**Background**

Machine shops want to load and unload their machine tools without a fenced robot cell. They need a six-axis collaborative robot arm that stands on a bench beside the machine, works next to people and handles heavy workpieces. The control box exists and stands apart from the arm.

**Goals**

- Carry 16 kg at the tool flange in every pose, without a time limit.
- Reach at least 1,000 mm from the shoulder axis to the last wrist axis.
- Turn at 120°/s at base and shoulder, and 180°/s at elbow and wrist.
- Turn the base and the three wrist axes at least 150° each way.
- Return to a taught point within ±0.05 mm.
- Notice a collision, and hold any pose when the power fails.
- Let a fitter change a joint's electronics with the arm in place.

**Constraints**

- Volume: 500 arms a year.
- Mass: 45 kg at most, so that two people can set it up.
- Bench: four M8 screws and two 6 mm dowels on a 160 mm circle. The foot, without its cable plug, stays within a 210 mm circle.
- Tool face: ISO 9409-1-50-4-M6.
- Tool supply: 24 V at up to 1.3 A through an M12 A-coded eight-pin socket.
- Control box: 48 V, 500 W in ordinary work and 30 A for three seconds. One twelve-pin push-pull plug carries CAN and separate lines for logic, motors, brakes and safe torque off.
- Environment: workshop air up to 40 °C, with splashes of water-based coolant; IP54.
- Maker: a small builder of precision machines. Tooling must suit short batches, and assembly is by hand.

The designer's answer:

**What the shoulder has to hold**

The shoulder decides this arm, so I start with its worst pose: stretched level, with the full load. I set the upper arm at 520 mm, the forearm at 483 and the last wrist step at 125. That gives 1,128 mm from the shoulder to the last wrist axis. The tool face lies 122 mm out along that axis, at right angles to the step, so the wrist can push the load out to 520 + 483 + √(125² + 122²) = 1,178 mm. The load makes 16 × 9.81 × 1.178 = 185 N m.

The arm adds its own weight. I estimate 2.4 kg at 0.26 m, 8.3 at 0.52, 2.4 at 0.76, 5.2 at 1.00 and 3.2 at 1.13, which makes 153 N m. The shoulder therefore carries 338 N m without a time limit. The same sum gives 153 N m at the elbow and about 31 at the first wrist axis.

**Where the drives go**

Motors in the base with belts to the wrist would lighten the arm, but belts would have to pass five turning joints. I put a complete drive in each joint and pass only wires.

Planetary gears are robust, but 3 arc minutes of play at 1,128 mm is 1 mm, twenty times the allowed error. Strain wave gears have practically no play, and their hollow middle leaves room for the wires.

One joint size throughout would simplify the stores. A large joint weighs about 8.3 kg and a small one 2.6, so three large wrist joints would add 17 kg and break the 45 kg limit. I use three large joints, Ø145, and three small ones, Ø97.

| Axis | Gear | Motor through gear at 0.7 efficiency | Gear rating | Static need |
|---|---|---|---|---|
| Base | size 32, 120:1 | 2.5 × 120 × 0.7 = 210 N m | 178 | none on a level bench |
| Shoulder | size 40, 160:1 | 3.1 × 160 × 0.7 = 347 | 382 | 338 |
| Elbow | size 32, 100:1 | 2.5 × 100 × 0.7 = 175 | 178 | 153 |
| Wrists | size 20, 100:1 | 0.65 × 100 × 0.7 = 45.5 | 52 | 31 at most |

A size 32 gear at the shoulder would carry about half the need. The larger gear has to fit the same Ø145 skin, and its Ø138 circular spline can't pass the Ø115 ledge that holds the other large gears. In the shoulder's housing the ledge therefore lies 36 mm deeper, and the gear screws clamp ledge, motor flange and spline together. This leaves a flexspline cup 41 mm long on Ø102. That is short, and the gear's maker has to confirm the rating.

Speed follows from the ratio: 3,200 rpm / 160 = 20 rpm, or 120°/s. The elbow and wrists get 3,000 / 100 = 30 rpm, or 180°/s, and the base could turn at 3,000 / 120 = 25 rpm, or 150°/s. Lifting the stretched arm at full speed takes 338 × 2.09 / 0.7 = 1,010 W, about 21 A before winding losses. That is within the supply's three-second limit but far over 500 W, so the controller must plan its moves around it.

Spring-applied brakes sit on the motor shafts. The shoulder's holds 5 × 160 = 800 N m, 2.4 times its load. The elbow's and the wrists' hold over three times theirs.

**Joints in a cast skin**

Each housing is a barrel with a neck at right angles, blended where they meet. Milling that shape from solid would turn most of the block into chips. I gravity die cast it in A356 round a sand core, heat treat it to T6 and leave 1.5 mm of stock where it is machined. The barrel walls are 4.5 mm on the large housings and 3.5 on the small, and 3 round the gear's flange. The base and elbow bend are cast the same way.

Motor housings, bearing plates and encoder hubs are turned from 6061. The output flanges are 7075. The motor shafts are 42CrMo4 steel, because they carry bearings and driving flats. The motor's front bearing and stator seats lie within 0.015 mm of the gear's pilot, so that the wave generator runs true.

Each joint has an encoder on the motor and one on the output. At 19 bits the output step is 2π × 1,128 / 524,288 = 0.014 mm at full reach. A travel of ±175° stays within one turn, so the output ring always knows where the joint is. Motor current compared with both encoders has to reveal a collision. I fit no torque sensors.

**Links that fold past each other**

The forearm lies 166 mm beside the upper arm, so the two tubes pass with 166 − 55 − 48 = 63 mm between them. The wrist steps 125 mm back toward the upper arm and would strike it if the arm folded flat, so the elbow's travel ends at ±160°.

The upper tube is 6061, Ø110 with a 5 mm wall. At the 450 N m peak its weakest section, the 4 mm wall at the bonded laps, sees 450,000 / 34,000 = 13 MPa, and about 40 at the edge of its dowel hole. 6061-T6 bears some 95 in fatigue, so stiffness sets the size. Under 16 kg the tube adds 0.3 mm of sag at the tool. A Ø80 tube with the same wall would add 0.8. The tube's ends are bonded and dowelled to turned flanges, each held to its neck by twelve M5 screws under a rubber collar.

Screws at the wrist end of the forearm would be hard to reach from inside a tube 330 mm long. I turn the front tube down to a Ø70 waist, so that a key reaches the eight M3 screws from outside. Two half shells cover the waist. They are cut from one extruded profile, about 160 m of it a year.

**Wires through the middle**

All wires run inside. At each joint they cross along the axis through a tube that turns with the output and shields them from the fast shaft. Its bushed bore is 16 mm in the large joints and 12 in the small, for a bundle of 5.4 mm at most. The wires lie loose so that each twists by itself, and they are tied to a bridge behind each drive board. Seven harness sections lead from the base's socket through the drive boards to the tool board.

Safe torque off is the only supply of the gate drivers, and the brake line the only supply of the brakes. Losing either stops the arm without firmware. On the large boards an aluminium block and a gap pad lead the transistors' heat to the cap.

The tool board makes 24 V at 1.5 A for the M12 socket.

**Building and servicing it**

Motor, brake, gear and encoders are bought to outline drawings. Each drive is built and run on the bench, then screwed by its output flange to the neighbouring link. The housing slides over it and is screwed to the gear from the cap end. At the shoulder the output flange's screws and their driver pass through Ø9.5 ways in the gear and motor flange. The drive board, plugs and cap follow. The two long harnesses are drawn into upper arm and forearm earlier, while their housings are still empty.

Four screws free a cap and expose the drive board. Changing a motor or gear means drawing the housing off, which is a bench job.

Each turning seam has a greased lip, each cap a gasket squeezed from 1 mm to 0.8, and the tool flange an O-ring.

**Check against the brief**

- 16 kg in every pose: not shown yet, 338 N m against 345 rated at the shoulder. That 2% is the margin for lifting, on estimated weights; below an efficiency of 338 / (3.1 × 160) = 0.68 the motor must grow. Holding takes 338 / 160 = 2.1 N m of the motor's 3.1. With the load's centre 50 mm ahead of the tool face it becomes 344. Longer grippers need a load diagram. The gear's efficiency, its short cup and the motor's rating in a closed joint at 40 °C are still to be confirmed.
- Reach: met, 1,128 mm for the 1,000 asked.
- Speeds: 120 and 180°/s by motor speed and ratio, within the supply's short-time limit, but only the base has speed to spare. The motors' maker has to confirm 3,200 and 3,000 rpm under load at the lowest line voltage.
- Travel: met, ±175° for ±150° at base and wrists, but not in every combination. With the wrist folded back, the tool can strike the forearm or the upper arm, and the controller has to prevent that.
- ±0.05 mm: to be tested.
- Collision: to be tested.
- Holding without power: met by calculation, 2.4 times the load at the shoulder.
- Electronics in place: met. Behind the four cap screws, the board comes off once the harness ties are cut and its plugs, bridge, standoffs and last screw undone. One harness runs through the board's middle; if its plug won't pass the small board's Ø20 hole, the wires must be unlatched from it.
- Mass: met, about 40 kg of the 45 allowed.
- Bench and tool face: met. The foot is Ø185, or about 187 over the earth screw's head, within the 210 circle, and its bolts and dowels lie on 160.
- Tool supply: met, 1.5 A against 1.3.
- Control box: met in ordinary work only if the controller limits simultaneous moves and the shoulder's lifting speed, as that lift alone takes twice the 500 W. The plug is met: twelve push-pull pins, with CAN and the four lines apart.
- IP54 and 40 °C air: to be tested, as are the collars in coolant that contains oil. EPDM would swell in oil, so they are moulded in NBR.
- 500 a year, short-batch tooling and hand assembly: simple dies, turning and bench-built drives suit them, but the hours for 3,000 joints a year are still to be worked out.

I can't accept two more weak spots as they stand. Travel is limited by software alone, without hard stops; each joint still needs one. The first castings need X-rays at ledge and flange, where metal may freeze late; pores there would call for chills in the die.

Nor can I accept a third: freeing a single brake by hand means taking its cap off and feeding the brake line, which is too slow when the arm has pinned someone. Before the arm is sold, each brake needs a release that works from outside and without mains power, used only while helpers hold the arm up, because a freed joint sinks. This need is missed. I still have to work out how a sealed lever or switch at each joint frees its brake past the drive board, and, if it is a switch, which battery feeds the brake line. The model doesn't have this release yet.

design.py (build123d, millimetres) builds the pieces and their assembly, and ends with product, the parts list, where each made piece names the folder of its shop programs. Its other words: bodies: what moves as one, the first standing still; joins: how the copies of a body hold; joints: a tree, each at 0 in the pose drawn; couples: gears, screws, belts and cables; order: each copy with the way it comes from, and how far; show: about six seconds of the product at work; stands: false if it is held, hung or bolted down; mounted: what a wall, door or bench holds; part_of: the larger machine; yearly: how many are made in a year; spec: the ratings, loads, sizes and flows of such a product; drives: what moves each axis; tools: tool points with their payload; unit: two parts of one bought reducer or screw; harnesses: wires and cables with their ends, holds and runs, cut to length; tolerances: datums, sizes and fits that matter, by piece. Part 1 of 3:

FILE: design.py
"""Six-axis collaborative arm for 16 kg: three large and three small joint modules in cast housings."""
from collections import namedtuple
from functools import cache
from math import cos, radians, sin, sqrt

from build123d import *


# ---- Arm
SHOULDER_HEIGHT = 188
UPPER_ARM = 520
FOREARM = 483
FOREARM_OFFSET = 76  # from the elbow's seam to the forearm's centre line
PAYLOAD_KG = 16
POSE = {1: 85, 2: 0, 3: 65, 4: 22, 5: 94, 6: -41}  # each axis from the middle of its travel
TRAVEL = {1: 175, 2: 175, 3: 160, 4: 175, 5: 175, 6: 175}  # each way
AXES = {1: "base", 2: "shoulder", 3: "elbow", 4: "wrist 1", 5: "wrist 2", 6: "wrist 3"}
RATIO = {1: 120, 2: 160, 3: 100, 4: 100, 5: 100, 6: 100}
# The size 32 gear sets the rating of the base, and the motor that of the elbow. The shoulder has a size 40 gear, and its motor sets its rating:
# it carries the full payload at full reach without end. Its drive limits the current to the peak given here.
RATINGS = {1: (178, 450, 120), 2: (345, 450, 120), 3: (175, 375, 180),
           4: (48, 96, 180), 5: (48, 96, 180), 6: (48, 96, 180)}  # rated N m, peak N m, degrees a second

# ---- Fits and fastenings
SEAM = 0.6  # gap between two links that turn on each other
LIP_PRESS = 0.4  # how far a lip ring's lip is bent back
PILOT = 3  # height of a centring spigot
PILOT_SEAT = 4.5
SLIP = 0.04  # play of a spigot
CLOSE = 0.01  # play of the spigots and seats that centre motor shaft and encoders; they are fine-turned to H6/h6
COAXIAL = 0.015  # zone about their pilot in which the seats of the motor's bearings lie
END_PLAY = 0.05  # beside the motor's locating bearing and the retaining rings
PILOT_PLAY = 0.1  # of a link's pilot, beside its dowel or screws
BOND = 0.06  # play of a seat with retaining compound
FLAT_PLAY = 0.15  # across the shaft's flats, on which the brake disc slides
PRESS = 0.02  # interference of a dowel in a through hole
DOWEL_FLOAT = 0.6  # room of a dowel along its slot in a gear
TUBE_PRESS = 0.03  # of the wire tube in its flange, and of the bush in the tube
EPOXY = 0.15  # play of a bonded tube end
TIGHT = 0.01  # interference of the bearings and the wave generator on the motor shaft
LEAD = 0.5  # lead-in chamfer
EDGE = 0.3  # broken edge
PITCH = {2: 0.4, 2.5: 0.45, 3: 0.5, 4: 0.7, 5: 0.8, 6: 1, 8: 1.25}
CLEAR = {2.5: 2.9, 3: 3.4, 4: 4.5, 5: 5.5, 6: 6.6, 8: 9}
HEADS = {2.5: (4.5, 2), 3: (5.5, 2.5), 4: (7, 3), 5: (8.5, 4), 6: (10, 5), 8: (13, 6)}  # ISO 4762: head, key
SINK = {2.5: 5, 3: 6, 4: 8, 5: 10, 6: 12}
DRILL_POINT = 140
BLEND_SINK = 0.1  # a housing's blend runs out this far under its skin
STOCK = 1.5  # left on castings where they are machined
BOARD = 1.6
LUG_ROOM = 2  # between a drive board and the housing's cored lugs, which stray by 1
GASKET, GASKET_GAP, CAP_RIM = 1, 0.8, 1  # a cap's rim seats on the housing when its gasket is squeezed by a fifth
BEARING_WIDTH = 7  # 6806 and 6807
TUBE_BEARING_WIDTH = 4  # 6702 and 6704
TUBE_FLOAT = 1  # the wire tube slides in its bearing, and takes up the tolerance of the stack, 0.7 at worst
SHIM = 0.8  # on the wire tube's end; picked from 0.1 to 1.5 in steps of 0.05, it sets the output encoder's gap to 0.5 within 0.05
HUB_WALL = 0.8  # flange, web and lip of the encoder hubs
WASHER_HEIGHT = 1.2  # wave washer as fitted
RING_GROOVE, RING_DEPTH, RING_WALL, RING_GAP = 0.7, 0.5, 2.2, 10  # retaining rings of one turn, with their gap in degrees
SET_M, SET_SCREW, SET_KEY = 2, 3, 0.9  # thread, length and key of the encoder hubs' set screws
CODE_RING = 1.5  # thickness of an encoder ring
POST_M, POST_AF, POST_STUD = 3, 5.5, 6  # hexagon standoffs
BRIDGE_T, BRIDGE_OFFSET = 2.5, 4  # sheet of what the harnesses are tied to; from a tie to the wire bridge's bar

# ---- Places round a joint's axis, in degrees from its neck
POST_ANGLES = (60, 300, 180)
TIE_SCREW_ANGLES = (15, 105, 195, 285)
MOTOR_SCREW_ANGLES = (36.5, 126.5, 216.5, 306.5)  # at the shoulder only
BRAKE_SCREW_ANGLES = (0, 120, 240)
SET_SCREW_ANGLES, HUB_CLOCK = (0, 90), 15
BUS_ANGLE, MOTOR_LEAD_ANGLE, ENCODER_LEAD_ANGLE, BRAKE_LEAD_ANGLE = 30, -30, 135, -135


class JointSize:
    """Sizes of a joint. Its axis is z, with the output toward +z; the neck points along +x at z = 0."""

    def __init__(self, name):
        self.name = name

        def size(large, small):
            return large if name == "Large" else small

        # Housing and cap
        self.shell_d = size(145, 97)
        self.neck_d = self.shell_d - 1
        self.front = size(90, 68)  # to the face that the output carries
        self.back = -size(74, 53)
        self.neck = size(78, 57)
        self.blend, self.flank_blend = size((5, 45), (8, 35))  # radius between barrel and neck: in the crotch, on the flanks
        self.cap_t = size(6, 5)
        self.cap_round = size(4, 3)
        self.cap_dish_d = size(122, 80)
        self.cap_dish = 1.5
        self.cap_m, self.cap_screw, self.cap_screw_r = size((3, 8, 67.5), (2.5, 8, 44.5))
        self.mark_d, self.mark_angles = size((4, [180]), (3, [0, 180]))
        self.bore_d = size(136, 90)
        self.skirt_d = size(139, 91)
        self.ledge_t = size(10, 6)
        self.lug_r = size(4, 3)
        self.neck_t = size(12, 10)
        self.neck_roof = size(40, 37)
        self.seal_d, self.seal_t = self.skirt_d + 3, 2.5

        # Output flange and wire tube
        self.pilot_d = size(112, 72)
        self.bolt_r, self.bolts, self.bolt_m = size((62.5, 12, 5), (41, 8, 3))
        self.link_screw, self.bolt_thread = size((20, 12), (12, 7))
        self.neck_clock = size(0, 9.5)  # brings the neck's screws under the gear's notches
        self.dowel_d, self.dowel_length, self.lap_dowel_length = size((4, 10, 8), (3, 8, 6))
        self.flange_t = size(12, 6)
        self.flange_recess, self.flange_land_d = size((4, 96), (1.5, 56))
        self.tube_d, self.tube_bore, self.tube_seat = size((22, 18, 20), (18, 13, 15))
        self.tube_socket = size(8.5, 5.5)
        self.tube_bearing_d = size(27, 21)

        # Strain wave gear unit, size 32 or 20
        self.gear_size, self.gear_torque = size((32, 178), (20, 52))
        self.gear_grams = size((1400, 700, 760, 90, 350), (400, 220, 190, 35, 105))  # in the order of GEAR_PARTS
        self.gear_screw, self.seat_dowel = size((20, 10), (12, 8))
        self.gear_d = size(115, 74)
        self.gear_flange_d, self.gear_flange_t = size((138, 11), (90, 8))
        self.gear_screw_start = size(0, 22.5)
        self.gear_notch = size(10, 26.6)  # degrees
        self.gear_dowel_angle = self.gear_screw_start + 186
        self.output_d = size(96, 56)  # pitch circle of the crossed rollers
        self.motor_pilot_d = size(90, 56)
        self.output_r, self.output_m, self.output_screw = size((36, 6, 16), (22, 4, 10))
        self.output_t = size(19, 11.5)
        self.roller = size(5.6, 2.8)
        self.spline_d, self.spline_t = size((81, 20), (51, 12))
        self.wave_t = size(13, 9)
        self.oring_bore, self.oring_cord = size((40, 2), (26, 1.5))
        self.gear_face = self.front - self.flange_t + self.flange_recess
        self.seat = self.gear_face - size(25, 19)
        self.gear_back = self.gear_face - size(53, 35)
        self.gear_flange, self.teeth_back = self.seat, self.gear_back  # where the threaded flange and the teeth begin
        self.motor_flange_t = 0

        # Motor
        self.can_d = self.gear_d - 0.5
        self.post_r = size(53.5, 33.5)
        self.stator_d, self.stator_bore, self.stack = size((100, 75, 20), (60, 44, 13))
        self.longer = 0  # more stack, toward the gear
        self.winding = size(5.5, 4)
        self.slots, self.poles = size((24, 28), (18, 20))
        self.rotor_bore = size(56, 35)
        self.lead_slot = size(12, 8)
        self.shaft_d, self.bearing_d = size((35, 47), (30, 42))
        self.shaft_bore = size(25, 19.5)
        self.drive_d, self.drive_af, self.tail_d = self.shaft_d - 1, self.shaft_d - 3, self.shaft_d - 4
        self.motor_m, self.tie_screw, self.brake_screw = size((4, 60, 25), (3, 45, 20))
        self.can_floor = self.gear_back - PILOT - 1.5 - BEARING_WIDTH
        self.front_bearing = self.can_floor - WASHER_HEIGHT
        self.stack_front = self.can_floor - 1 - self.winding
        self.stack_back = self.stack_front - self.stack
        self.plate_front = self.stack_back - self.winding - 1
        self.can_back = self.plate_front - size(2.5, 2)
        self.plate_back = self.can_back - size(6, 4)
        self.rear_bearing = self.plate_back + 1

        # Brake, encoders and board
        self.brake_d, self.brake_length, self.brake_screw_r = size((96, 18, 43), (60, 14, 26.5))
        self.brake_bore = self.bearing_d - 4
        self.brake_leaf = size(2, 1.5)
        self.brake_watts = size(10, 6)
        self.long_post, self.short_post = size((27, 8), (22, 6))
        self.reader = self.plate_back - self.long_post
        self.ring_seat = self.reader + 3
        self.shaft_end = self.ring_seat + 2.5
        self.tail_length = 6
        self.tube_bearing = self.shaft_end + 3
        self.tube_end = self.ring_seat - 2.5 - SET_M
        self.shim_seat = self.tube_end - SHIM
        self.shim_bore, self.shim_d = self.tube_bore + 0.1, self.tube_seat - 0.1
        self.hub_end = self.shim_seat - HUB_WALL
        self.motor_ring_d, self.motor_ring_bore = size((56, 42), (46, 34))
        self.output_ring_d, self.output_ring_bore = size((37, 26), (29, 20))
        self.board_front = self.reader - BOARD - self.short_post
        self.board_back = self.board_front - BOARD
        self.board_d, self.board_hole = size((126, 26), (82, 20))
        self.bridge = self.board_back - self.short_post
        self.tie_x, self.bridge_width = size((20, 8), (10.5, 4.5))
        self.bush_bore, self.bush_length, self.bush_flange_d, self.bush_flange_t = size((16, 7, 24, 1), (12, 5, 17, 0.5))
        self.lane = self.post_r * sin(radians(BUS_ANGLE))
        self.tube_mouth, self.neck_mouth, self.motor_mouth = size((42, 0, -5), (26, -4, -2.5))  # x of the board's sockets
        self.lead_lengths = size((92, 23.5, 40, 70), (65, 21.5, 35, 55))  # motor, encoder, brake, thermistor
        self.motor_amps = size(15, 5)
        self.motor_torque, self.motor_rpm = size(2.5, 0.65), 3000


class ShoulderSize(JointSize):
    """A large joint with a size 40 gear and a longer motor. Its circular spline is too wide to pass the ledge, which therefore lies deeper:
    the gear's screws clamp ledge, motor flange and circular spline to the bearing's outer ring."""

    def __init__(self):
        super().__init__("Large")
        self.gear_size, self.gear_torque = 40, 382
        self.gear_grams = 1000, 1000, 650, 150, 700
        self.spline_d, self.spline_t, self.cup_room_d = 102, 23, 106
        self.teeth_back = self.gear_back - 2  # the teeth run on into the pilot
        self.motor_pilot_d, self.motor_flange_t = 110, 8
        self.seat, self.gear_flange = self.gear_back - self.motor_flange_t, self.gear_back + self.spline_t
        self.driver_way_d = 9.5

        # The output flange is relieved round its land, so that the bearing lies further forward and leaves room for the longer cup.
        self.output_t, self.flange_t, self.flange_land_d = 14, 7, 94
        self.output_pilot_d = 32  # a spigot inside the O-ring centres the flange in the gear's output ring

        self.gear_screw, self.link_screw, self.output_screw, self.tie_screw, self.motor_screw = 50, 16, 14, 12, 40
        self.seat_dowel = 20
        self.longer = 5
        self.motor_torque, self.motor_rpm, self.motor_amps = 3.1, 3200, 20


LARGE, SMALL, SHOULDER = JointSize("Large"), JointSize("Small"), ShoulderSize()
SIZE = {1: LARGE, 2: SHOULDER, 3: LARGE, 4: SMALL, 5: SMALL, 6: SMALL}

# ---- Electrics, with the nets of each plug from pin 1
SUPPLY_VOLTS = 48
BUS_AMPS, LOGIC_AMPS, BRAKE_AMPS, STO_AMPS = 12, 1.3, 1, 0.1
BUS_PINS = [*["GND"] * 4, "CANL", "STO", "+48VL", *["+48V"] * 3, "CANH", "+48VB"]  # Nano-Fit, 6 A a pin
TOOL_BUS_PINS = ["+48VL", "CANH", "GND", "CANL"]
PHASES = ["U", "V", "W"]
ENCODER_PINS = ["+3V3", "GND", "SCK", "MISO", "CS1", "CS2"]
BRAKE_PINS = ["BRAKE_HI", "BRAKE_LO"]
THERMISTOR_PINS = ["T_MOTOR", "GND"]
BUTTON_PINS = ["BUTTON", "GND"]
TOOL_PINS = ["AI0", "AO0", "DI1", "DI0", "+24VT", "DO1", "DO0", "GND"]
TOOL_BUS_R, TOOL_BUNDLE_D, BUNDLE_D = 17, 3.4, 5.4
TAPE_R, TAPE_ANGLE = 43, 20  # of the upper arm's harness where it is taped into the tube flanges, beside the lap dowels' holes
PLUG_LENGTH = 7  # of a Nano-Fit plug, outside its header
PEG_D, PEG_INSET, PEG_PITCH = 1.7, 3.2, 12.5  # pegs of a Nano-Fit header
HEAT_BLOCK, HEAT_SPOT = (25, 15, 11.5), (8.5, -43.5)  # leads the heat of a large board's MOSFETs to the cap
HEAT_TAPE, GAP_PAD = 0.25, 3

# ---- Base
BASE_HEIGHT = SHOULDER_HEIGHT - LARGE.front
FOOT_D, FOOT_HEIGHT = 185, 17
FLARE_D, FLARE_TOP = 179, 80
FOOT_BOLT_R, FOOT_BOLT_M, FOOT_BOLT_LENGTH = 80, 8, 45
FOOT_WASHER = 8.4, 14, 1.6
POCKET_FLOOR, POCKET_ROOT, POCKET_R, POCKET_SPREAD = 27, 10, 82.8, 55
FOOT_BOLT_SEAT = POCKET_FLOOR + FOOT_WASHER[2]
BASE_WALL, BASE_OPENING, BASE_FLOOR = 6, 120, 21
BASE_ROOF = BASE_HEIGHT - 14
BASE_PLATE_D, BASE_PLATE_RECESS, BASE_PLATE_SCREW_R = 143, 3.5, 66
BASE_PLATE_T, BASE_GASKET, SPACER_D, SPACER_T = 1, 0.8, 7, 0.5  # washers on top of the plate limit the squeeze of its gasket
BASE_PLATE_TOP = BASE_PLATE_RECESS - SPACER_T
SOCKET_ANGLE, SOCKET_HEIGHT, SOCKET_NICHE, SOCKET_NICHE_DEPTH = -44, 10, 20, 4
SOCKET_M, SOCKET_THREAD, SOCKET_LENGTH = 15, 10, 30
EARTH_ANGLE, EARTH_HEIGHT = -27, 8.5
CLAMP_R, CLAMP_SPAN, CLAMP_SEAT, CLAMP_SLOT = 36, 108, 8, 10  # the bar that the socket's leads are tied to
LINK_CLOCK = -5  # of the screw circle on base and bend

# ---- Upper arm
TUBE_D = 110
TUBE_BORE, TUBE_SEAT = 100, 102
TUBE_FLANGE_D, TUBE_FLANGE_BORE, TUBE_FLANGE_T, TUBE_LAP = 139, 92, 8, 32
PIN_INSET = 12  # from a tube's end to the dowel that clocks and secures its bonded lap
TUBE_LENGTH = UPPER_ARM - 2 * (LARGE.neck + TUBE_FLANGE_T)
COLLAR_BAND, COLLAR_HEIGHT, COLLAR_TOP_D = 11, 32, 116
COLLAR_LIP_D, COLLAR_BORE = 107.6, TUBE_FLANGE_D + 0.6  # as moulded

# ---- Forearm
FOREARM_D = SMALL.neck_d
BEND_SEAM, MIDDLE_SEAM, WRIST_SEAM = 96, 267, FOREARM - SMALL.neck  # from the elbow's axis
BEND_FULLNESS = 0.1  # how far the outer curve swells beyond an ellipse
BEND_WALL = 5
FOREARM_BORE, LAP_D, LAP = 86, 91, 22
FRONT_LENGTH = WRIST_SEAM - MIDDLE_SEAM
WAIST_D, WAIST_BORE, LAND_D = 70, 60, 92.5  # the front tube under its covers
COVER_GAP = 0.1  # from a cover to the parting and to its neighbours
COVER_RIB, COVER_RIB_R, COVER_RIB_INSET, COVER_RELIEF_R = 4.5, 37, 12, 3
COVER_SCREW_R, COVER_SCREW_INSET, COVER_CLOCK = 41, 25, -30

# ---- Tool end, from the last seam
TOOL_D, TOOL_BAND, TOOL_RING_LENGTH = 92, 12, 44
LIGHT_D, LIGHT_WIDTH = 95.5, 4
WINDOW_LENGTH, WINDOW_WIDTH, WINDOW_DEPTH = 24, 3, 11.5  # under the light ring
TOOL_BORE, TOOL_LEDGE, TOOL_LEDGE_BORE, TOOL_BOARD_SCREW_R = 74, 11, 56, 32
TOOL_BOARD_ANGLES = (67.5, -67.5, 157.5, -157.5)
RELIEF_R, RELIEF_WIDTH, RELIEF_DEPTH = 30, 10, 0.5  # of the ledge, under the tool board
SHUNT_ANGLE = -13  # a land under the board's shunt takes its heat
SCREW_LAND, SHUNT_LAND = 16, 20  # degrees from a land's middle to the centres of the reliefs' ends
TOOL_FLANGE_T, TOOL_FACE_D, TOOL_RIM, TOOL_SCREW_R = 10, 78, 5, 41.5
TOOL_SCREW_SEAT, TOOL_DOWEL_ANGLE = 3, 11
TOOL_ORING_CORD, TOOL_POST, TOOL_BOARD_HOLE = 1, 8, 16
TOOL_BRIDGE = TOOL_LEDGE + BOARD + TOOL_POST
ISO_CIRCLE, ISO_RECESS, ISO_DEPTH = 50, 31.5, 8  # ISO 9409-1-50-4-M6
BUTTON_HEIGHT, SPOT_FACE = 29, 1.5

UP = (Align.CENTER, Align.CENTER, Align.MIN)
DOWN = (Align.CENTER, Align.CENTER, Align.MAX)
FLIP = Rot(180, 0, 0)


# ======== Sketches and holes

def polar(r, angle):
    return r * cos(radians(angle)), r * sin(radians(angle))


def around(r, angles):
    return [polar(r, angle) for angle in angles]


def evenly(count, start=0):
    return [start + 360 * k / count for k in range(count)]


def top(z):
    return Plane.XY.offset(z)


def underside(z):
    return Plane((0, 0, z), x_dir=(1, 0, 0), z_dir=(0, 0, -1))


def side(r, angle, z):
    """A plane that faces outward at that place on a round wall; its x points down."""
    return Plane((*polar(r, angle), z), x_dir=(0, 0, -1), z_dir=(*polar(1, angle), 0))


def clocked(face, angle):
    return Plane(face.location * Rot(0, 0, angle))


def half_section(*corners):
    """The sketch of a round piece from corners (diameter, z) or (diameter, z, chamfer); a negative chamfer is a radius."""
    with BuildSketch(Plane.XZ) as section:
        with BuildLine():
            Polyline([(d / 2, z) for d, z, *_ in corners], close=True)
        make_face()
        for d, z, edge in (corner for corner in corners if len(corner) == 3):
            vertex = section.vertices().sort_by_distance((d / 2, z, 0))[0]
            if edge > 0:
                chamfer(vertex, edge)
            elif edge < 0:
                fillet(vertex, -edge)
    return section.sketch


def ring_section(bore, d, z0, z1):
    return half_section((bore, z0), (d, z0), (d, z1), (bore, z1))


# kind: "drill", "sink" (flat floor), "ream" or "tap". face looks out of the metal.
Holes = namedtuple("Holes", "name kind face spots d depth through pitch", defaults=(False, None))


def drilled(holes):
    """Diameter and full depth of the drill that goes before a tap or reamer."""
    if holes.kind == "tap":
        pitch = holes.pitch or PITCH[holes.d]
        return round(holes.d - pitch, 2), holes.depth + 2 * pitch
    if holes.kind == "ream":
        return round(holes.d - 0.2, 1), holes.depth + 0.7
    return holes.d, holes.depth


def sink_holes(patterns):
    """Cuts these hole patterns into the part being built."""
    for holes in patterns:
        core, deep = drilled(holes)
        with Locations(holes.face), Locations(*holes.spots):
            Cylinder(holes.d / 2, holes.depth, align=DOWN, mode=Mode.SUBTRACT)
            if not holes.through and deep > holes.depth:
                Cylinder(core / 2, deep, align=DOWN, mode=Mode.SUBTRACT)


def link_spots(j):
    return around(j.bolt_r, evenly(j.bolts, 180 / j.bolts))


def link_threads(j, face, more=0):
    """Threads and dowel hole of a face that takes an output flange or a tube's flange."""
    return [Holes("flange threads", "tap", face, link_spots(j), j.bolt_m, j.bolt_thread + more),
            Holes("flange dowel", "ream", face, [(j.bolt_r, 0)], j.dowel_d, j.dowel_length / 2 + 0.5)]


def link_holes(j, face, depth):
    return [Holes("screw holes", "drill", face, link_spots(j), CLEAR[j.bolt_m], depth, True),
            Holes("dowel hole", "ream", face, [(j.bolt_r, 0)], j.dowel_d - PRESS, depth, True)]


def lap_pin_holes(d, outside, bore, *heights):
    """Holes through one wall of a bonded lap."""
    return [Holes("lap dowel hole", "ream", side(outside / 2, 0, 0), [(-z, 0) for z in heights], d, (outside - bore) / 2 + LEAD, True)]


# ======== Housing and cap

def neck_face(j):
    return clocked(side(j.neck, 0, 0), -j.neck_clock)


def cap_spots(j):
    return around(j.cap_screw_r, evenly(4, 45))


def gear_spots(j):
    return around(j.bolt_r, evenly(j.bolts, j.gear_screw_start))


def blend_section(j, angle):
    """Across the blend, at an angle round the neck from the crotch: the arc of a ball that lies on barrel and neck."""
    r = j.blend + (j.flank_blend - j.blend) * sin(radians(angle)) ** 2
    z, y = polar(j.neck_d / 2 + r - BLEND_SINK, angle)
    centre = Vector(sqrt((j.shell_d / 2 + r - BLEND_SINK) ** 2 - y ** 2), y, z)
    barrel, neck = Vector(centre.X, y, 0).normalized(), Vector(0, y, z).normalized()
    outward = (barrel + neck).normalized()
    with BuildLine(mode=Mode.PRIVATE) as outline:
        arc = ThreePointArc(*[centre - normal * r for normal in (barrel, outward, neck)])
        Polyline(arc @ 1, centre - outward * (r + 2 * j.blend), arc @ 0)
    return Face(outline.wire())


@cache
def housing_skin(j):
    """Barrel and neck with their blend, longer than the housing at all three ends."""
    with BuildPart() as skin:
        Cylinder(j.shell_d / 2, 2 * j.front + 100, rotation=(0, 0, 180))
        with Locations(side(0, 0, 0)):
            Cylinder(j.neck_d / 2, j.neck + 50, align=UP)
        for crotch in (0, 180):
            loft([blend_section(j, crotch + angle) for angle in range(-88, 89, 8)])
    return skin.part


def housing_room(j, stock=0):
    """The cored inside; stock is what the casting leaves on faces that are machined."""
    ledge = j.seat - j.ledge_t - stock
    with BuildPart() as neck:
        with Locations(side(0, 0, 0)):
            Cylinder(j.bore_d / 2 - 1, j.neck - j.neck_t, align=UP)
        fillet(neck.faces().sort_by(Axis.X)[-1].edges(), 3)
        with Locations(side(0, 0, 0)):
            Cylinder(j.pilot_d / 2 - STOCK, j.neck + 10, align=UP)
        if j is SHOULDER:  # the ledge runs on across the neck as a web
            with Locations(top(j.seat - j.ledge_t / 2)):
                Box(2 * j.shell_d, j.shell_d, j.ledge_t + 2 * STOCK, mode=Mode.SUBTRACT)
            fillet(neck.edges().filter_by(Plane.XY).filter_by_position(Axis.Z, j.seat - j.ledge_t - STOCK - 1, j.seat + STOCK + 1), 2)
        else:
            split(bisect_by=top(j.neck_roof), keep=Keep.BOTTOM)
    with BuildPart() as room:
        revolve(half_section((0, j.back - 10), (j.bore_d, j.back - 10), (j.bore_d, ledge, -stock), (j.gear_d - 2 * stock, ledge),
                             (j.gear_d - 2 * stock, j.seat + stock), (j.skirt_d - 2 * stock, j.seat + stock, -stock),
                             (j.skirt_d - 2 * stock, j.front + 10), (0, j.front + 10)), Axis.Z)
        with BuildSketch(top(j.back - 10)):  # lugs for the cap's screws
            with PolarLocations(j.cap_screw_r + j.lug_r, 4, 45):
                SlotCenterToCenter(2 * j.lug_r, 2 * j.lug_r)
        extrude(amount=22, mode=Mode.SUBTRACT)
        add(neck.part)
    return room.part


def housing_holes(j):
    mouth = top(j.front - SEAM)
    return [Holes("gear screw holes", "drill", top(j.seat), gear_spots(j), CLEAR[j.bolt_m], j.ledge_t, True),
            Holes("gear dowel", "ream", top(j.seat), [polar(j.bolt_r, j.gear_dowel_angle)], j.dowel_d - PRESS, j.ledge_t, True),
            Holes("zero mark", "sink", mouth, around(j.shell_d / 2 + j.mark_d / 4, j.mark_angles), j.mark_d, j.mark_d),
            Holes("cap threads", "tap", underside(j.back), cap_spots(j), j.cap_m, j.cap_screw - 1),
            Holes("zero marks", "sink", side(j.neck, 0, 0), around(j.neck_d / 2 + j.mark_d / 4, (90, 270)), j.mark_d, j.mark_d),
            *link_threads(j, neck_face(j), 0 if j is SMALL else 2)]


def make_housing(j):
    mouth = j.front - SEAM
    with BuildPart() as housing:
        add(housing_skin(j))
        with Locations((j.neck, 0, j.back)):
            Box(2 * j.shell_d, 2 * j.shell_d, mouth - j.back, align=(Align.MAX, Align.CENTER, Align.MIN), mode=Mode.INTERSECT)
        add(housing_room(j), mode=Mode.SUBTRACT)
        with Locations(top(mouth)):  # seat of the lip ring
            Cylinder(j.seal_d / 2, j.seal_t, align=DOWN, mode=Mode.SUBTRACT)
        with Locations(side(j.neck, 0, 0)):
            Cylinder(j.pilot_d / 2, PILOT_SEAT, align=DOWN, mode=Mode.SUBTRACT)
        for face, d in ((top(j.seat), j.gear_d), (side(j.neck, 0, 0), j.pilot_d)):
            with Locations(face):
                Cone(d / 2, d / 2 + LEAD, LEAD, align=DOWN, mode=Mode.SUBTRACT)
        sink_holes(housing_holes(j))
    return housing.part


def cap_seat(j):
    return j.cap_t - j.cap_m - 0.5


def cap_holes(j):
    return [Holes("counterbores", "sink", top(j.cap_t), cap_spots(j), SINK[j.cap_m], j.cap_t - cap_seat(j)),
            Holes("screw holes", "drill", top(cap_seat(j)), cap_spots(j), CLEAR[j.cap_m], cap_seat(j), True)]


def make_cap(j):
    dish, rim = j.cap_t - j.cap_dish, j.shell_d - 2 * CAP_RIM
    with BuildPart() as cap:
        revolve(half_section((0, j.cap_dish), (j.cap_dish_d, j.cap_dish), (j.cap_dish_d, 0),
                             (rim, 0), (rim, -GASKET_GAP), (j.shell_d, -GASKET_GAP, EDGE),
                             (j.shell_d, j.cap_t, -j.cap_round), (j.cap_dish_d, j.cap_t, 1), (j.cap_dish_d, dish), (0, dish)), Axis.Z)
        sink_holes(cap_holes(j))
    return cap.part


def make_cap_gasket(j):
    with BuildPart() as gasket:
        with BuildSketch():
            Circle(j.shell_d / 2 - CAP_RIM - EDGE)
            Circle(j.cap_dish_d / 2 + 1, mode=Mode.SUBTRACT)
            with Locations(*cap_spots(j)):
                Circle(CLEAR[j.cap_m] / 2, mode=Mode.SUBTRACT)
        extrude(amount=GASKET)
    return gasket.part


# ======== Made pieces of a joint module

def output_spots(j):
    return around(j.output_r, evenly(j.bolts, 180 / j.bolts))


def output_flange_holes(j):
    nose, seat = j.front + PILOT, j.front + PILOT - j.output_m
    return [Holes("counterbores", "sink", top(nose), output_spots(j), SINK[j.output_m], j.output_m),
            Holes("gear screw holes", "drill", top(seat), output_spots(j), CLEAR[j.output_m], seat - j.gear_face, True),
            Holes("gear dowel", "ream", top(nose), [(j.output_r, 0)], j.dowel_d - PRESS, nose - j.gear_face, True),
            *link_holes(j, top(j.front), j.flange_t)]


def make_output_flange(j):
    back, nose, stop = j.front - j.flange_t, j.front + PILOT, j.gear_face + j.tube_socket
    spigot = []
    if j is SHOULDER:
        bore, d, end = j.tube_d + 1, j.output_pilot_d - SLIP, j.gear_face - PILOT
        spigot = [(bore, j.gear_face), (bore, end, EDGE), (d, end, LEAD), (d, j.gear_face)]
    with BuildPart() as flange:
        revolve(half_section((j.tube_seat, j.gear_face, LEAD), *spigot, (j.flange_land_d, j.gear_face), (j.flange_land_d, back, EDGE),
                             (j.gear_flange_d - 1, back, EDGE), (j.gear_flange_d - 1, j.front, EDGE),
                             (j.pilot_d - PILOT_PLAY, j.front), (j.pilot_d - PILOT_PLAY, nose, LEAD),
                             (j.tube_bore, nose, -1.5), (j.tube_bore, stop), (j.tube_seat, stop)), Axis.Z)
        sink_holes(output_flange_holes(j))
    return flange.part


def make_wire_tube(j):
    end, shoulder = j.gear_face + j.tube_socket - EDGE, j.tube_bearing + TUBE_BEARING_WIDTH + TUBE_FLOAT
    seat, plug = j.tube_seat - CLOSE, j.tube_seat + TUBE_PRESS
    with BuildPart() as tube:
        revolve(half_section((j.tube_bore, j.tube_end, EDGE), (seat, j.tube_end, EDGE), (seat, shoulder), (j.tube_d, shoulder),
                             (j.tube_d, j.gear_face), (plug, j.gear_face), (plug, end, EDGE), (j.tube_bore, end, EDGE)), Axis.Z)
    return tube.part


def motor_screw_spots(j):
    return around(j.bolt_r, MOTOR_SCREW_ANGLES)


def open_way_angles(j):
    return -180 / j.bolts, 180 / j.bolts


def driver_ways(j):
    """The link screws and their driver pass through the shoulder's gear and motor flange.
    The two ways at the neck are open, and clear the tips of the upper tube's screws."""
    with BuildSketch(top(j.seat)) as ways:
        with Locations(*link_spots(j)):
            Circle(j.driver_way_d / 2)
        for angle in open_way_angles(j):
            SlotCenterPoint(polar(j.gear_flange_d / 2, angle), polar(j.bolt_r, angle), j.driver_way_d)
    return ways.sketch


def motor_housing_holes(j):
    rear, ties = underside(j.can_back), around(j.post_r, [-a for a in TIE_SCREW_ANGLES])
    return [Holes("tie screw threads", "tap", rear, ties, j.motor_m, 2 * j.motor_m) if j is SHOULDER else
            Holes("tie screw holes", "drill", rear, ties, j.motor_m + 0.8, j.gear_back - j.can_back, True),
            Holes("room for the standoffs' studs", "drill", rear, around(j.post_r, POST_ANGLES), j.motor_m + 0.8, 3)]


def motor_flange_holes(j):
    face, thick = top(j.gear_back), j.motor_flange_t
    return [Holes("gear screw holes", "drill", face, gear_spots(j), CLEAR[j.bolt_m], thick, True),
            Holes("way for the gear's dowel", "drill", face, [polar(j.bolt_r, j.gear_dowel_angle)], j.dowel_d + 0.8, thick, True),
            Holes("motor screw threads", "tap", face, motor_screw_spots(j), j.motor_m, thick, True)]


def winding_groove(j):
    """Bore, diameter, from and to of the groove in which the end turns of a longer motor lie round the front bearing."""
    return j.stator_bore - 1, j.stator_d - 2, j.can_floor, j.can_floor + j.longer


def make_motor_housing(j):
    lip, recess, stop = j.can_floor + BEARING_WIDTH, j.gear_back - PILOT, j.stack_front + j.longer
    rim = [(j.can_d, j.gear_back, EDGE)]
    if j is SHOULDER:  # a land centres it in the ledge, and a flange carries the gear
        land, ledge = j.gear_d - SLIP, j.seat - j.ledge_t
        rim = [(j.can_d, ledge - 1), (land, ledge), (land, j.seat), (j.gear_flange_d, j.seat, LEAD), (j.gear_flange_d, j.gear_back, EDGE)]
    with BuildPart() as can:
        revolve(half_section((j.can_d, j.can_back, LEAD), *rim, (j.motor_pilot_d, j.gear_back, EDGE),
                             (j.motor_pilot_d, recess), (j.bearing_d - 5, recess), (j.bearing_d - 5, lip), (j.bearing_d, lip),
                             (j.bearing_d, j.can_floor, LEAD), (j.stator_d - 2, j.can_floor), (j.stator_d - 2, stop),
                             (j.stator_d + BOND, stop), (j.stator_d + BOND, j.can_back, EDGE)), Axis.Z)
        if j is SHOULDER:
            revolve(ring_section(*winding_groove(j)), Axis.Z, mode=Mode.SUBTRACT)
            extrude(driver_ways(j), j.motor_flange_t, mode=Mode.SUBTRACT)
            sink_holes(motor_flange_holes(j))
        with Locations(Rot(0, 0, MOTOR_LEAD_ANGLE) * Pos(j.post_r, 0, j.can_back)):  # way out for the motor's leads
            Box(12, j.lead_slot, j.stack_back - j.can_back, align=UP, mode=Mode.SUBTRACT)
        sink_holes(motor_housing_holes(j))
    return can.part


def bearing_plate_holes(j):
    rim, thick = top(j.can_back), j.can_back - j.plate_back
    return [Holes("tie screw holes", "drill", rim, around(j.post_r, TIE_SCREW_ANGLES), CLEAR[j.motor_m], thick, True),
            Holes("standoff threads", "tap", rim, around(j.post_r, POST_ANGLES), POST_M, thick, True),
            Holes("brake threads", "tap", top(j.plate_front), around(j.brake_screw_r, BRAKE_SCREW_ANGLES),
                  j.motor_m, j.plate_front - j.plate_back, True)]


def make_bearing_plate(j):
    """Its lip and the brake's spigot shut in the bearing that takes the wave generator's thrust both ways."""
    lip, pilot = j.rear_bearing + BEARING_WIDTH + END_PLAY, j.stator_d + BOND - CLOSE
    boss = j.rear_bearing + BEARING_WIDTH + 1.5
    with BuildPart() as plate:
        revolve(half_section((j.bearing_d, j.plate_back, EDGE), (j.can_d, j.plate_back, EDGE), (j.can_d, j.can_back, EDGE),
                             (pilot, j.can_back), (pilot, j.plate_front, EDGE), (j.bearing_d + 3.5, j.plate_front),
                             (j.bearing_d + 3.5, boss, EDGE), (j.brake_bore, boss), (j.brake_bore, lip), (j.bearing_d, lip)), Axis.Z)
        with BuildSketch(clocked(top(j.plate_back), MOTOR_LEAD_ANGLE)):  # notch for the motor's leads
            with Locations((j.stator_d / 2 + 0.5, 0)):
                RectangleRounded(15, j.lead_slot, 2, align=(Align.MIN, Align.CENTER))
        extrude(amount=j.can_back - j.plate_back, mode=Mode.SUBTRACT)
        sink_holes(bearing_plate_holes(j))
    return plate.part


def shaft_steps(j):
    """Diameter, from and to of each step of the motor shaft, from its tail."""
    brake, rear, wave = j.shaft_end + j.tail_length, j.rear_bearing + BEARING_WIDTH, j.front_bearing + BEARING_WIDTH - EDGE
    return {"encoder seat": (j.tail_d - CLOSE, j.shaft_end, brake),
            "brake seat": (j.drive_d - BOND, brake, j.rear_bearing - 2),
            "rear bearing seat": (j.shaft_d + TIGHT, j.rear_bearing - 2, rear),
            "rear shoulder": (j.shaft_d + 3, rear, j.stack_back),
            "rotor seat": (j.rotor_bore - SLIP, j.stack_back, j.stack_front),
            "rotor stop": (j.rotor_bore + 3, j.stack_front, j.stack_front + 2),
            "front shoulder": (j.shaft_d + 3, j.stack_front + 2, j.front_bearing),
            "front bearing seat": (j.shaft_d + TIGHT, j.front_bearing, wave),
            "wave generator seat": (j.drive_d + TIGHT, wave, j.gear_back + j.wave_t + 2)}


def ring_grooves(j):
    """Shaft diameter and rear wall of the grooves behind the rear bearing and in front of the wave generator."""
    return (j.shaft_d, j.rear_bearing - RING_GROOVE), (j.drive_d, j.gear_back + j.wave_t)


def make_motor_shaft(j):
    steps, outline = shaft_steps(j), []
    for d, z0, z1 in steps.values():
        outline += [(d, z0, EDGE) if z0 <= j.stack_front else (d, z0), (d, z1, EDGE) if z1 > j.stack_front else (d, z1)]
    seat, shoulder = j.tube_bearing_d - TIGHT, j.tube_bearing + TUBE_BEARING_WIDTH
    with BuildPart() as shaft:
        revolve(half_section(*outline, (j.shaft_bore, outline[-1][1], EDGE), (j.shaft_bore, shoulder), (seat, shoulder),
                             (seat, j.shaft_end, EDGE)), Axis.Z)
        for d, z in ring_grooves(j):
            revolve(ring_section(d - 2 * RING_DEPTH, d + 1, z, z + RING_GROOVE), Axis.Z, mode=Mode.SUBTRACT)
        for d, z0, z1 in (steps["brake seat"], steps["wave generator seat"]):  # driving flats
            with Locations(top(z0)), PolarLocations((j.drive_af - FLAT_PLAY) / 2, 2):
                Box(5, d, z1 - z0, align=(Align.MIN, Align.CENTER, Align.MIN), mode=Mode.SUBTRACT)
    return shaft.part


def motor_hub_seats(j):
    """Where the set screws bear on the shaft; a key reaches them behind the brake."""
    return [side((j.tail_d - CLOSE) / 2, angle, j.shaft_end + EDGE + SET_M / 2) for angle in SET_SCREW_ANGLES]


def output_hub_seats(j):
    return [side((j.tube_seat - CLOSE) / 2, angle, j.tube_end + SHIM + SET_M / 2) for angle in SET_SCREW_ANGLES]


def set_screw_holes(seats):
    return [Holes("set screw thread", "tap", seat.offset(SET_SCREW + CLOSE), [(0, 0)], SET_M, SET_SCREW + EDGE, True) for seat in seats]


def make_motor_encoder_hub(j):
    front, back, web = j.shaft_end + j.tail_length - LEAD, j.ring_seat - 1, j.shaft_end - HUB_WALL
    body, hub, recess = j.tail_d + 2 * SET_SCREW, j.motor_ring_bore - SLIP, j.output_ring_d + 1.5
    with BuildPart() as carrier:
        revolve(half_section((j.tail_d, front, LEAD), (body, front, EDGE), (body, j.shaft_end), (j.motor_ring_d, j.shaft_end, EDGE),
                             (j.motor_ring_d, j.ring_seat), (hub, j.ring_seat), (hub, back, EDGE), (recess, back), (recess, web),
                             (j.tube_bearing_d, web), (j.tube_bearing_d, j.shaft_end), (j.tail_d, j.shaft_end)), Axis.Z)
        sink_holes(set_screw_holes(motor_hub_seats(j)))
    return carrier.part


def make_output_encoder_hub(j):
    """Its lip seats on the shim at the wire tube's end; its nose stays clear of the tube's bearing."""
    front, flange, nose, hub = j.tube_bearing - 1, j.ring_seat + HUB_WALL, j.tube_seat + 3, j.output_ring_bore - SLIP
    with BuildPart() as carrier:
        revolve(half_section((j.tube_seat, front, EDGE), (nose, front, EDGE), (nose, flange), (j.output_ring_d - 1, flange),
                             (j.output_ring_d - 1, j.ring_seat), (hub, j.ring_seat), (hub, j.hub_end, EDGE),
                             (j.tube_bore + 0.2, j.hub_end), (j.tube_bore + 0.2, j.shim_seat), (j.tube_seat, j.shim_seat)), Axis.Z)
        sink_holes(set_screw_holes(output_hub_seats(j)))
    return carrier.part


def make_drive_board(j):
    with BuildPart() as board:
        with BuildSketch():
            Circle(j.board_d / 2)
            Circle(j.board_hole / 2, mode=Mode.SUBTRACT)
            for angle, width in ((BUS_ANGLE, j.lead_slot + 2), (MOTOR_LEAD_ANGLE, j.lead_slot + 2),
                                 (ENCODER_LEAD_ANGLE, 8), (BRAKE_LEAD_ANGLE, 8)):  # notches for the leads
                with Locations(Rot(0, 0, angle) * Pos(j.post_r - 4, 0)):
                    RectangleRounded(25, width, 2, align=(Align.MIN, Align.CENTER), mode=Mode.SUBTRACT)
            with Locations(*around(j.post_r, POST_ANGLES)):
                Circle(POST_M / 2 + 0.1, mode=Mode.SUBTRACT)
            with Locations((j.tube_mouth + PEG_INSET, 0), (j.neck_mouth - PEG_INSET, -j.lane)), GridLocations(0, PEG_PITCH, 1, 2):
                Circle(PEG_D / 2, mode=Mode.SUBTRACT)
            with PolarLocations(j.cap_screw_r - j.lug_r - LUG_ROOM, 4, 45):  # flats that pass the housing's lugs
                Rectangle(10, j.board_d, align=(Align.MIN, Align.CENTER), mode=Mode.SUBTRACT)
        extrude(amount=BOARD)
    return board.part


def make_wire_bridge(j):
    """Spans two standoffs behind the board; both bus harnesses are tied to it."""
    foot = Vector(*polar(j.post_r, POST_ANGLES[0]))
    knee = Vector(j.tie_x + BRIDGE_OFFSET + j.bridge_width / 2, foot.Y - 4)
    with BuildPart() as bridge:
        with BuildSketch():
            with Locations((knee.X, 0)):
                SlotCenterToCenter(2 * knee.Y, j.bridge_width, rotation=90)
            arm = SlotCenterPoint((foot + knee) / 2, foot, 9)
            mirror(arm, Plane.XZ)
            with Locations((j.tie_x - 2.5, 0), (j.tie_x - 2.5, j.lane)):  # a headed tongue for each tie
                Rectangle(BRIDGE_OFFSET + 4, 2.5, align=(Align.MIN, Align.CENTER))
                SlotOverall(4, 2, rotation=90)
            with Locations(*around(j.post_r, POST_ANGLES[:2])):
                Circle(CLEAR[POST_M] / 2, mode=Mode.SUBTRACT)
        extrude(amount=BRIDGE_T)
    return bridge.part


def make_heat_block():
    with BuildPart() as block:
        Box(*HEAT_BLOCK, align=UP)
    return block.part


# ======== Bought units of a joint module

def make_heat_pad(thickness):
    with BuildPart() as pad:
        Box(*HEAT_BLOCK[:2], thickness, align=UP)
    return pad.part


def drive_hole(j):
    """The bore with two flats that sits on the motor shaft."""
    with BuildSketch() as hole:
        Circle(j.drive_d / 2)
        Rectangle(j.drive_af, j.drive_d, mode=Mode.INTERSECT)
    return hole.sketch


def dowel_slot(j, face, r):
    """It points at the axis: the pilot alone centres the gear, and the dowel only clocks it."""
    with BuildSketch(face) as slot:
        with Locations((r, 0)):
            SlotCenterToCenter(DOWEL_FLOAT, j.dowel_d + SLIP)
    return slot.sketch


def raceway(j, d, roller):
    middle = j.gear_face - j.output_t + j.roller + 1.5
    return (d, middle + roller), (d - 2 * roller, middle), (d, middle - roller)

def make_gear_outer_ring(j):
    """Outer ring of the crossed roller bearing with its row of rollers; the notches in its flange pass screws and driver."""
    front, back, bore = j.gear_face - j.flange_recess - 1, j.gear_back + j.spline_t, j.output_d + 0.1
    body, shelf = j.gear_d - SLIP, j.seat + j.gear_flange_t
    with BuildPart() as ring:
        revolve(half_section((bore, back), (body, back, EDGE), (body, j.seat), (j.gear_flange_d, j.seat), (j.gear_flange_d, shelf),
                             (body, shelf), (body, front, LEAD), (bore, front), *raceway(j, bore, j.roller)), Axis.Z)
        for angle in evenly(j.bolts, j.gear_screw_start + 180 / j.bolts - j.gear_notch / 2):
            notch = ring_section(j.gear_d + 0.5, j.gear_flange_d + 2, j.seat - 1, shelf + 1)
            revolve(notch.rotate(Axis.Z, angle), Axis.Z, j.gear_notch, mode=Mode.SUBTRACT)
        with Locations(*gear_spots(j)):
            Hole(j.bolt_m / 2)
        extrude(dowel_slot(j, clocked(top(j.seat), j.gear_dowel_angle), j.bolt_r), j.gear_flange_t, mode=Mode.SUBTRACT)
    return ring.part


def make_shoulder_gear_outer_ring(j):
    """It reaches back over the flexspline's cup to the circular spline."""
    body, bore = j.gear_d - SLIP, j.output_d + 0.1
    shelf, back = j.gear_flange + j.gear_flange_t, j.gear_face - j.output_t
    with BuildPart() as ring:
        revolve(half_section((bore, back), (j.cup_room_d, back, -1), (j.cup_room_d, j.gear_flange), (j.gear_flange_d, j.gear_flange, EDGE),
                             (j.gear_flange_d, shelf, EDGE), (body, shelf), (body, j.gear_face, LEAD), (bore, j.gear_face),
                             *raceway(j, bore, j.roller)), Axis.Z)
        extrude(driver_ways(j), shelf - j.seat, mode=Mode.SUBTRACT)
        with Locations(*gear_spots(j)):
            Hole(j.bolt_m / 2)
        with Locations(*motor_screw_spots(j)):
            Hole(CLEAR[j.motor_m] / 2)
    return ring.part


def make_gear_output_ring(j):
    back, d, bore = j.gear_face - j.output_t, j.output_d - SLIP, j.tube_d + 1
    groove, wide = j.gear_face - 0.8 * j.oring_cord, j.oring_bore + 2.7 * j.oring_cord
    mouth = [(bore, j.gear_face, LEAD)]
    if j is SHOULDER:  # the recess for the output flange's spigot
        floor = j.gear_face - PILOT - LEAD
        mouth = [(bore, floor, LEAD), (j.output_pilot_d, floor), (j.output_pilot_d, j.gear_face, LEAD)]
    with BuildPart() as ring:
        revolve(half_section(*mouth, (j.oring_bore, j.gear_face), (j.oring_bore, groove), (wide, groove),
                             (wide, j.gear_face), (d, j.gear_face, LEAD), *raceway(j, d, j.roller), (d, back), (bore, back)), Axis.Z)
        with Locations(top(j.gear_face)):
            with Locations(*output_spots(j)):
                Hole(j.output_m / 2, j.output_t - 3)
        extrude(dowel_slot(j, top(j.gear_face), j.output_r), -j.dowel_length / 2 - 1, mode=Mode.SUBTRACT)
    return ring.part


def make_circular_spline(j):
    front, nose = j.gear_back + j.spline_t, j.gear_back - PILOT + LEAD
    with BuildPart() as spline:
        revolve(half_section((j.spline_d + 0.2, front), (j.gear_d - SLIP, front, EDGE), (j.gear_d - SLIP, j.gear_back, LEAD),
                             (j.motor_pilot_d - CLOSE, j.gear_back), (j.motor_pilot_d - CLOSE, nose, EDGE), (j.spline_d + 0.2, nose)), Axis.Z)
        with Locations(top(j.gear_back)), Locations(*around(j.post_r, TIE_SCREW_ANGLES)):
            Cylinder(j.motor_m / 2, 10, align=UP, mode=Mode.SUBTRACT)
    return spline.part


def make_shoulder_circular_spline(j):
    nose, bore, pilot = j.gear_back - PILOT + LEAD, j.spline_d + 0.2, j.motor_pilot_d - CLOSE
    with BuildPart() as spline:
        revolve(half_section((bore, j.gear_flange), (j.gear_flange_d, j.gear_flange, EDGE), (j.gear_flange_d, j.gear_back, EDGE),
                             (pilot, j.gear_back), (pilot, nose, EDGE), (bore, nose)), Axis.Z)
        extrude(driver_ways(j), j.gear_flange - j.seat, mode=Mode.SUBTRACT)
        with Locations(*gear_spots(j)):
            Hole(CLEAR[j.bolt_m] / 2)
        with Locations(*motor_screw_spots(j)):
            Hole(CLEAR[j.motor_m] / 2)
        extrude(dowel_slot(j, clocked(top(j.gear_back), j.gear_dowel_angle), j.bolt_r), j.dowel_length, mode=Mode.SUBTRACT)
    return spline.part


def make_flexspline(j):
    boss, teeth = j.gear_face - j.output_t, j.gear_back + j.spline_t
    with BuildPart() as cup:
        revolve(half_section((j.tube_d + 1, boss), (0.6 * j.spline_d, boss), (0.6 * j.spline_d, boss - 2), (j.spline_d - 1, boss - 2, -1.5),
                             (j.spline_d - 1, teeth), (j.spline_d, teeth), (j.spline_d, j.teeth_back), (j.spline_d - 2, j.teeth_back),
                             (j.spline_d - 2, boss - 2.5, -1), (j.tube_d + 1, boss - 2.5)), Axis.Z)
    return cup.part


def make_wave_generator(j):
    """Pressed on the shaft up to the front bearing, with a retaining ring before it."""
    d, front, hub = j.spline_d - 2.2, j.gear_back + j.wave_t, j.front_bearing + BEARING_WIDTH
    with BuildPart() as cam:
        revolve(half_section((0, front), (d, front, EDGE), (d, j.teeth_back, EDGE), (j.drive_d + 4.5, j.teeth_back),
                             (j.drive_d + 4.5, hub), (0, hub)), Axis.Z)
        for z in (j.teeth_back, front - 1.5):  # between the races of its thin bearing
            revolve(ring_section(0.8 * d, 0.94 * d, z, z + 1.5), Axis.Z, mode=Mode.SUBTRACT)
        extrude(drive_hole(j), front, mode=Mode.SUBTRACT)
        with Locations(top(hub)):
            Cone(j.drive_d / 2 + EDGE, j.drive_af / 2, 1 + EDGE, align=UP, mode=Mode.SUBTRACT)
    return cam.part


def make_stator(j):
    with BuildPart() as stack:
        with BuildSketch(top(j.stack_back)):
            Circle(j.stator_d / 2)
            Circle(j.stator_bore / 2, mode=Mode.SUBTRACT)
            with PolarLocations(j.stator_bore / 2, j.slots):
                Rectangle(2.4, 1.2, mode=Mode.SUBTRACT)
        extrude(amount=j.stack + j.longer)
    return stack.part


def make_windings(j):
    """The potted end turns on both faces of the stator, and the outlet of their leads and the thermistor's."""
    bore, d = j.stator_bore + 2.6, j.stator_d - 4
    with BuildPart() as coils:
        for face in (top(j.stack_front + j.longer), underside(j.stack_back)):
            with BuildSketch(face):
                Circle(d / 2)
                Circle(bore / 2, mode=Mode.SUBTRACT)
            extrude(amount=j.winding)
            with Locations(face.offset(1)), PolarLocations((d + bore) / 4, j.slots):
                Box((d - bore) / 2 + 2, 1, j.winding, align=UP, mode=Mode.SUBTRACT)
        with Locations(Rot(0, 0, MOTOR_LEAD_ANGLE) * Pos(j.post_r + 2, 0, j.stack_back - 0.5)):
            Box(10, j.lead_slot - 1, 3, align=(Align.MAX, Align.CENTER, Align.MAX))
    return coils.part


def make_rotor(j):
    """A longer rotor is counterbored, and reaches over the shaft's stop."""
    r, front = j.stator_bore / 2 - 0.6, j.stack_front + j.longer
    counterbore = [(j.rotor_bore + 4, z) for z in (front, j.stack_front) if j.longer]
    with BuildPart() as rotor:
        revolve(half_section((j.rotor_bore, j.stack_back), (2 * r, j.stack_back), (2 * r, front), *counterbore,
                             (j.rotor_bore, j.stack_front, LEAD)), Axis.Z)
        with Locations(top(j.stack_back)), PolarLocations(r, j.poles):  # between the magnets
            Box(5, 0.5, j.stack + j.longer, align=UP, mode=Mode.SUBTRACT)
    return rotor.part


def make_brake_magnet(j):
    """Friction flange with its spigot, three spacers, and the pot that holds coil and springs."""
    back, pot = j.plate_back - j.brake_length, j.plate_back - 4 * j.brake_leaf
    spots = around(j.brake_screw_r, BRAKE_SCREW_ANGLES)
    with BuildPart() as magnet:
        revolve(ring_section(j.brake_bore, j.brake_d, j.plate_back - j.brake_leaf, j.plate_back), Axis.Z)
        revolve(ring_section(j.brake_bore, j.bearing_d - PILOT_PLAY, j.plate_back, j.rear_bearing), Axis.Z)
        with Locations(top(back)), Locations(*spots):
            Cylinder(j.motor_m / 2 + 1.2, j.brake_length, align=UP)
        revolve(ring_section(j.brake_bore, j.brake_d, back, pot), Axis.Z)
        with Locations(Rot(0, 0, BRAKE_LEAD_ANGLE) * Pos(j.post_r + 1.5, 0, pot - 1)):  # outlet of the leads
            Box(9, 5, 3, align=(Align.MAX, Align.CENTER, Align.MAX))
        with Locations(*spots):
            Hole(CLEAR[j.motor_m] / 2)
    return magnet.part


def make_brake_armature(j):
    with BuildPart() as armature:
        with BuildSketch(top(j.plate_back - 4 * j.brake_leaf)):
            Circle(j.brake_d / 2 - 1)
            Circle(j.brake_bore / 2, mode=Mode.SUBTRACT)
            with PolarLocations(j.brake_screw_r + 3, len(BRAKE_SCREW_ANGLES)):
                SlotCenterToCenter(6, j.motor_m + 2.6, mode=Mode.SUBTRACT)
        extrude(amount=1.5 * j.brake_leaf - 0.2)
    return armature.part


def make_brake_disc(j):
    with BuildPart() as disc:
        with Locations(top(j.plate_back - j.brake_leaf - 0.1)):
            Cylinder(j.brake_screw_r - j.motor_m - 1, 1.5 * j.brake_leaf, align=DOWN)
        extrude(drive_hole(j), j.reader, mode=Mode.SUBTRACT)
    return disc.part


def make_code_ring(bore, d):
    with BuildPart() as ring:
        revolve(half_section((bore, 0), (d, 0), (d, CODE_RING), (bore, CODE_RING, EDGE)), Axis.Z)
    return ring.part


def make_encoder_reader(j):
    with BuildPart() as reader:
        with BuildSketch(top(j.reader - BOARD)):
            Circle(j.motor_ring_d / 2 + 4)
            for angle, width in ((ENCODER_LEAD_ANGLE, 6), *((a, 6.4) for a in POST_ANGLES)):
                SlotCenterPoint(polar(j.post_r / 2, angle), polar(j.post_r, angle), width)
            Circle(j.output_ring_bore / 2 + 1, mode=Mode.SUBTRACT)
            with Locations(*around(j.post_r, POST_ANGLES)):
                Circle(POST_M / 2 + 0.1, mode=Mode.SUBTRACT)
        extrude(amount=BOARD)
        for r in (j.motor_ring_d / 2 - 3, j.output_ring_d / 2 - 1.8):  # two opposed sensors cancel a ring's eccentricity
            with Locations(top(j.reader)), PolarLocations(r, 2):
                Box(3, 5, 1, align=UP)
    return reader.part


def make_wire_bush(j):
    """Keeps the harness off the edge of the turning wire tube."""
    back, d = j.hub_end - j.bush_flange_t, j.tube_bore + TUBE_PRESS
    with BuildPart() as bush:
        revolve(half_section((j.bush_bore, back, -j.bush_flange_t), (j.bush_flange_d, back), (j.bush_flange_d, j.hub_end), (d, j.hub_end),
                             (d, back + j.bush_length, EDGE), (j.bush_bore, back + j.bush_length)), Axis.Z)
    return bush.part


def make_lip_ring(j):
    """A greased lip, 0.5 thick and slanting outward at 45 degrees, lies on the face of the next link inside the zero marks."""
    root, tip, d, bore = j.front - SEAM - j.seal_t, j.front + LIP_PRESS, j.seal_d - PILOT_PLAY, j.gear_flange_d + 0.2
    rise, end = 1.6, 0.35
    with BuildPart() as seal:
        revolve(half_section((bore, root), (d, root), (d, tip - rise), (bore + 4 * end, tip - rise), (bore + 2 * (rise + end), tip - end),
                             (bore + 2 * rise, tip), (bore, tip - rise)), Axis.Z)
    return seal.part


# ======== Base

def base_face():
    return clocked(top(BASE_HEIGHT), LINK_CLOCK)


def socket_face():
    return side(FOOT_D / 2 - SOCKET_NICHE_DEPTH, SOCKET_ANGLE, SOCKET_HEIGHT)


def earth_face():
    return side(FOOT_D / 2 - 1, EARTH_ANGLE, EARTH_HEIGHT)


def base_plate_spots():
    return around(BASE_PLATE_SCREW_R, evenly(3))


def clamp_face():
    return Plane(clocked(underside(CLAMP_SEAT), -SOCKET_ANGLE).location * Pos(CLAMP_R, 0))


def clamp_spots():
    return [(0, CLAMP_SPAN / 2), (0, -CLAMP_SPAN / 2)]


def base_holes():
    return [*link_threads(LARGE, base_face()),
            Holes("zero mark", "sink", top(BASE_HEIGHT), [(LARGE.shell_d / 2 + LARGE.mark_d / 4, 0)], LARGE.mark_d, LARGE.mark_d),
            Holes("bolt holes", "drill", underside(0), around(FOOT_BOLT_R, evenly(4)), CLEAR[FOOT_BOLT_M], POCKET_FLOOR, True),
            Holes("bench dowels", "ream", underside(0), around(FOOT_BOLT_R, (135, 315)), 6, 8),
            Holes("plate threads", "tap", underside(BASE_PLATE_RECESS), base_plate_spots(), 3, 8),
            Holes("clamp threads", "tap", clamp_face(), clamp_spots(), 3, 6.5),
            Holes("socket thread", "tap", socket_face(), [(0, 0)], SOCKET_M, SOCKET_THREAD + 2, pitch=1),
            Holes("lead hole", "drill", socket_face(), [(0, 0)], 8, (FOOT_D - BASE_OPENING) / 2 - 3, True),
            Holes("earth spot face", "sink", earth_face().offset(1), [(0, 0)], 10, 1),
            Holes("earth thread", "tap", earth_face(), [(0, 0)], 4, 10)]


def base_room(stock=0):
    """The cored inside, with a boss behind each bolt pocket."""
    upper = LARGE.shell_d - 2 * BASE_WALL
    with BuildPart() as room:
        revolve(half_section((0, BASE_FLOOR), (FLARE_D - 2 * BASE_WALL - 2, BASE_FLOOR, -4), (upper, FLARE_TOP),
                             (upper, BASE_ROOF, -3), (0, BASE_ROOF)), Axis.Z)
        with PolarLocations(POCKET_R + 12, 4):
            Cylinder(POCKET_ROOT + 12 + 9, BASE_HEIGHT, align=UP, mode=Mode.SUBTRACT)
        revolve(half_section((0, -10), (BASE_OPENING, -10), (BASE_OPENING, POCKET_FLOOR), (LARGE.pilot_d - 2 * stock, POCKET_FLOOR),
                             (LARGE.pilot_d - 2 * stock, BASE_HEIGHT + 10), (0, BASE_HEIGHT + 10)), Axis.Z)
    return room.part


def bolt_pockets(stock=0):
    apex = Vector(POCKET_R - (POCKET_ROOT - stock) / sin(radians(POCKET_SPREAD)), 0)
    with BuildSketch() as pocket:
        Polygon(apex, apex + polar(60, -POCKET_SPREAD), apex + polar(60, POCKET_SPREAD), align=None)
        fillet(pocket.vertices().sort_by(Axis.X)[0], POCKET_ROOT - stock)
    with BuildSketch(top(POCKET_FLOOR + stock)) as pockets:
        for angle in evenly(4):
            add(pocket.sketch.rotate(Axis.Z, angle))
    return pockets.sketch


def make_base():
    with BuildPart() as base:
        revolve(half_section((LARGE.pilot_d, BASE_PLATE_RECESS), (BASE_PLATE_D + 1, BASE_PLATE_RECESS), (BASE_PLATE_D + 1, 0, LEAD),
                             (FOOT_D, 0, LEAD), (FOOT_D, FOOT_HEIGHT, -1.5), (FLARE_D, FOOT_HEIGHT), (LARGE.shell_d, FLARE_TOP),
                             (LARGE.shell_d, BASE_HEIGHT, EDGE), (LARGE.pilot_d, BASE_HEIGHT, LEAD)), Axis.Z)
        add(base_room(), mode=Mode.SUBTRACT)
        extrude(bolt_pockets(), BASE_HEIGHT, mode=Mode.SUBTRACT)
        with BuildSketch(socket_face()):  # arched niche of the socket
            SlotCenterPoint((SOCKET_HEIGHT, 0), (0, 0), SOCKET_NICHE)
        extrude(amount=2 * SOCKET_NICHE_DEPTH, mode=Mode.SUBTRACT)
        with BuildSketch(clamp_face()):
            SlotCenterToCenter(CLAMP_SPAN, CLAMP_SLOT, rotation=90)
        extrude(amount=CLAMP_SEAT, mode=Mode.SUBTRACT)
        sink_holes(base_holes())
    return base.part


def make_base_plate():
    with BuildPart() as plate:
        with BuildSketch():
            Circle(BASE_PLATE_D / 2)
            with Locations(*base_plate_spots()):
                Circle(CLEAR[3] / 2, mode=Mode.SUBTRACT)
        extrude(amount=BASE_PLATE_T)
    return plate.part


def make_base_gasket():
    """Closed-cell foam."""
    with BuildPart() as gasket:
        with BuildSketch():
            Circle(BASE_PLATE_D / 2)
            Circle(BASE_OPENING / 2 - 1, mode=Mode.SUBTRACT)
            with Locations(*base_plate_spots()):
                Circle(SPACER_D / 2, mode=Mode.SUBTRACT)
        extrude(amount=BASE_GASKET)
    return gasket.part


def make_cable_clamp():
    with BuildPart() as bar:
        with BuildSketch():
            SlotCenterToCenter(CLAMP_SPAN, CLAMP_SLOT - 1, rotation=90)
            SlotCenterToCenter(CLAMP_SPAN / 3, CLAMP_SLOT + 3, rotation=90)
            with GridLocations(0, 8, 1, 2):  # slots for the tie
                SlotOverall(3.5, 2, mode=Mode.SUBTRACT)
            with Locations(*clamp_spots()):
                Circle(CLEAR[3] / 2, mode=Mode.SUBTRACT)
        extrude(amount=BRIDGE_T)
    return bar.part
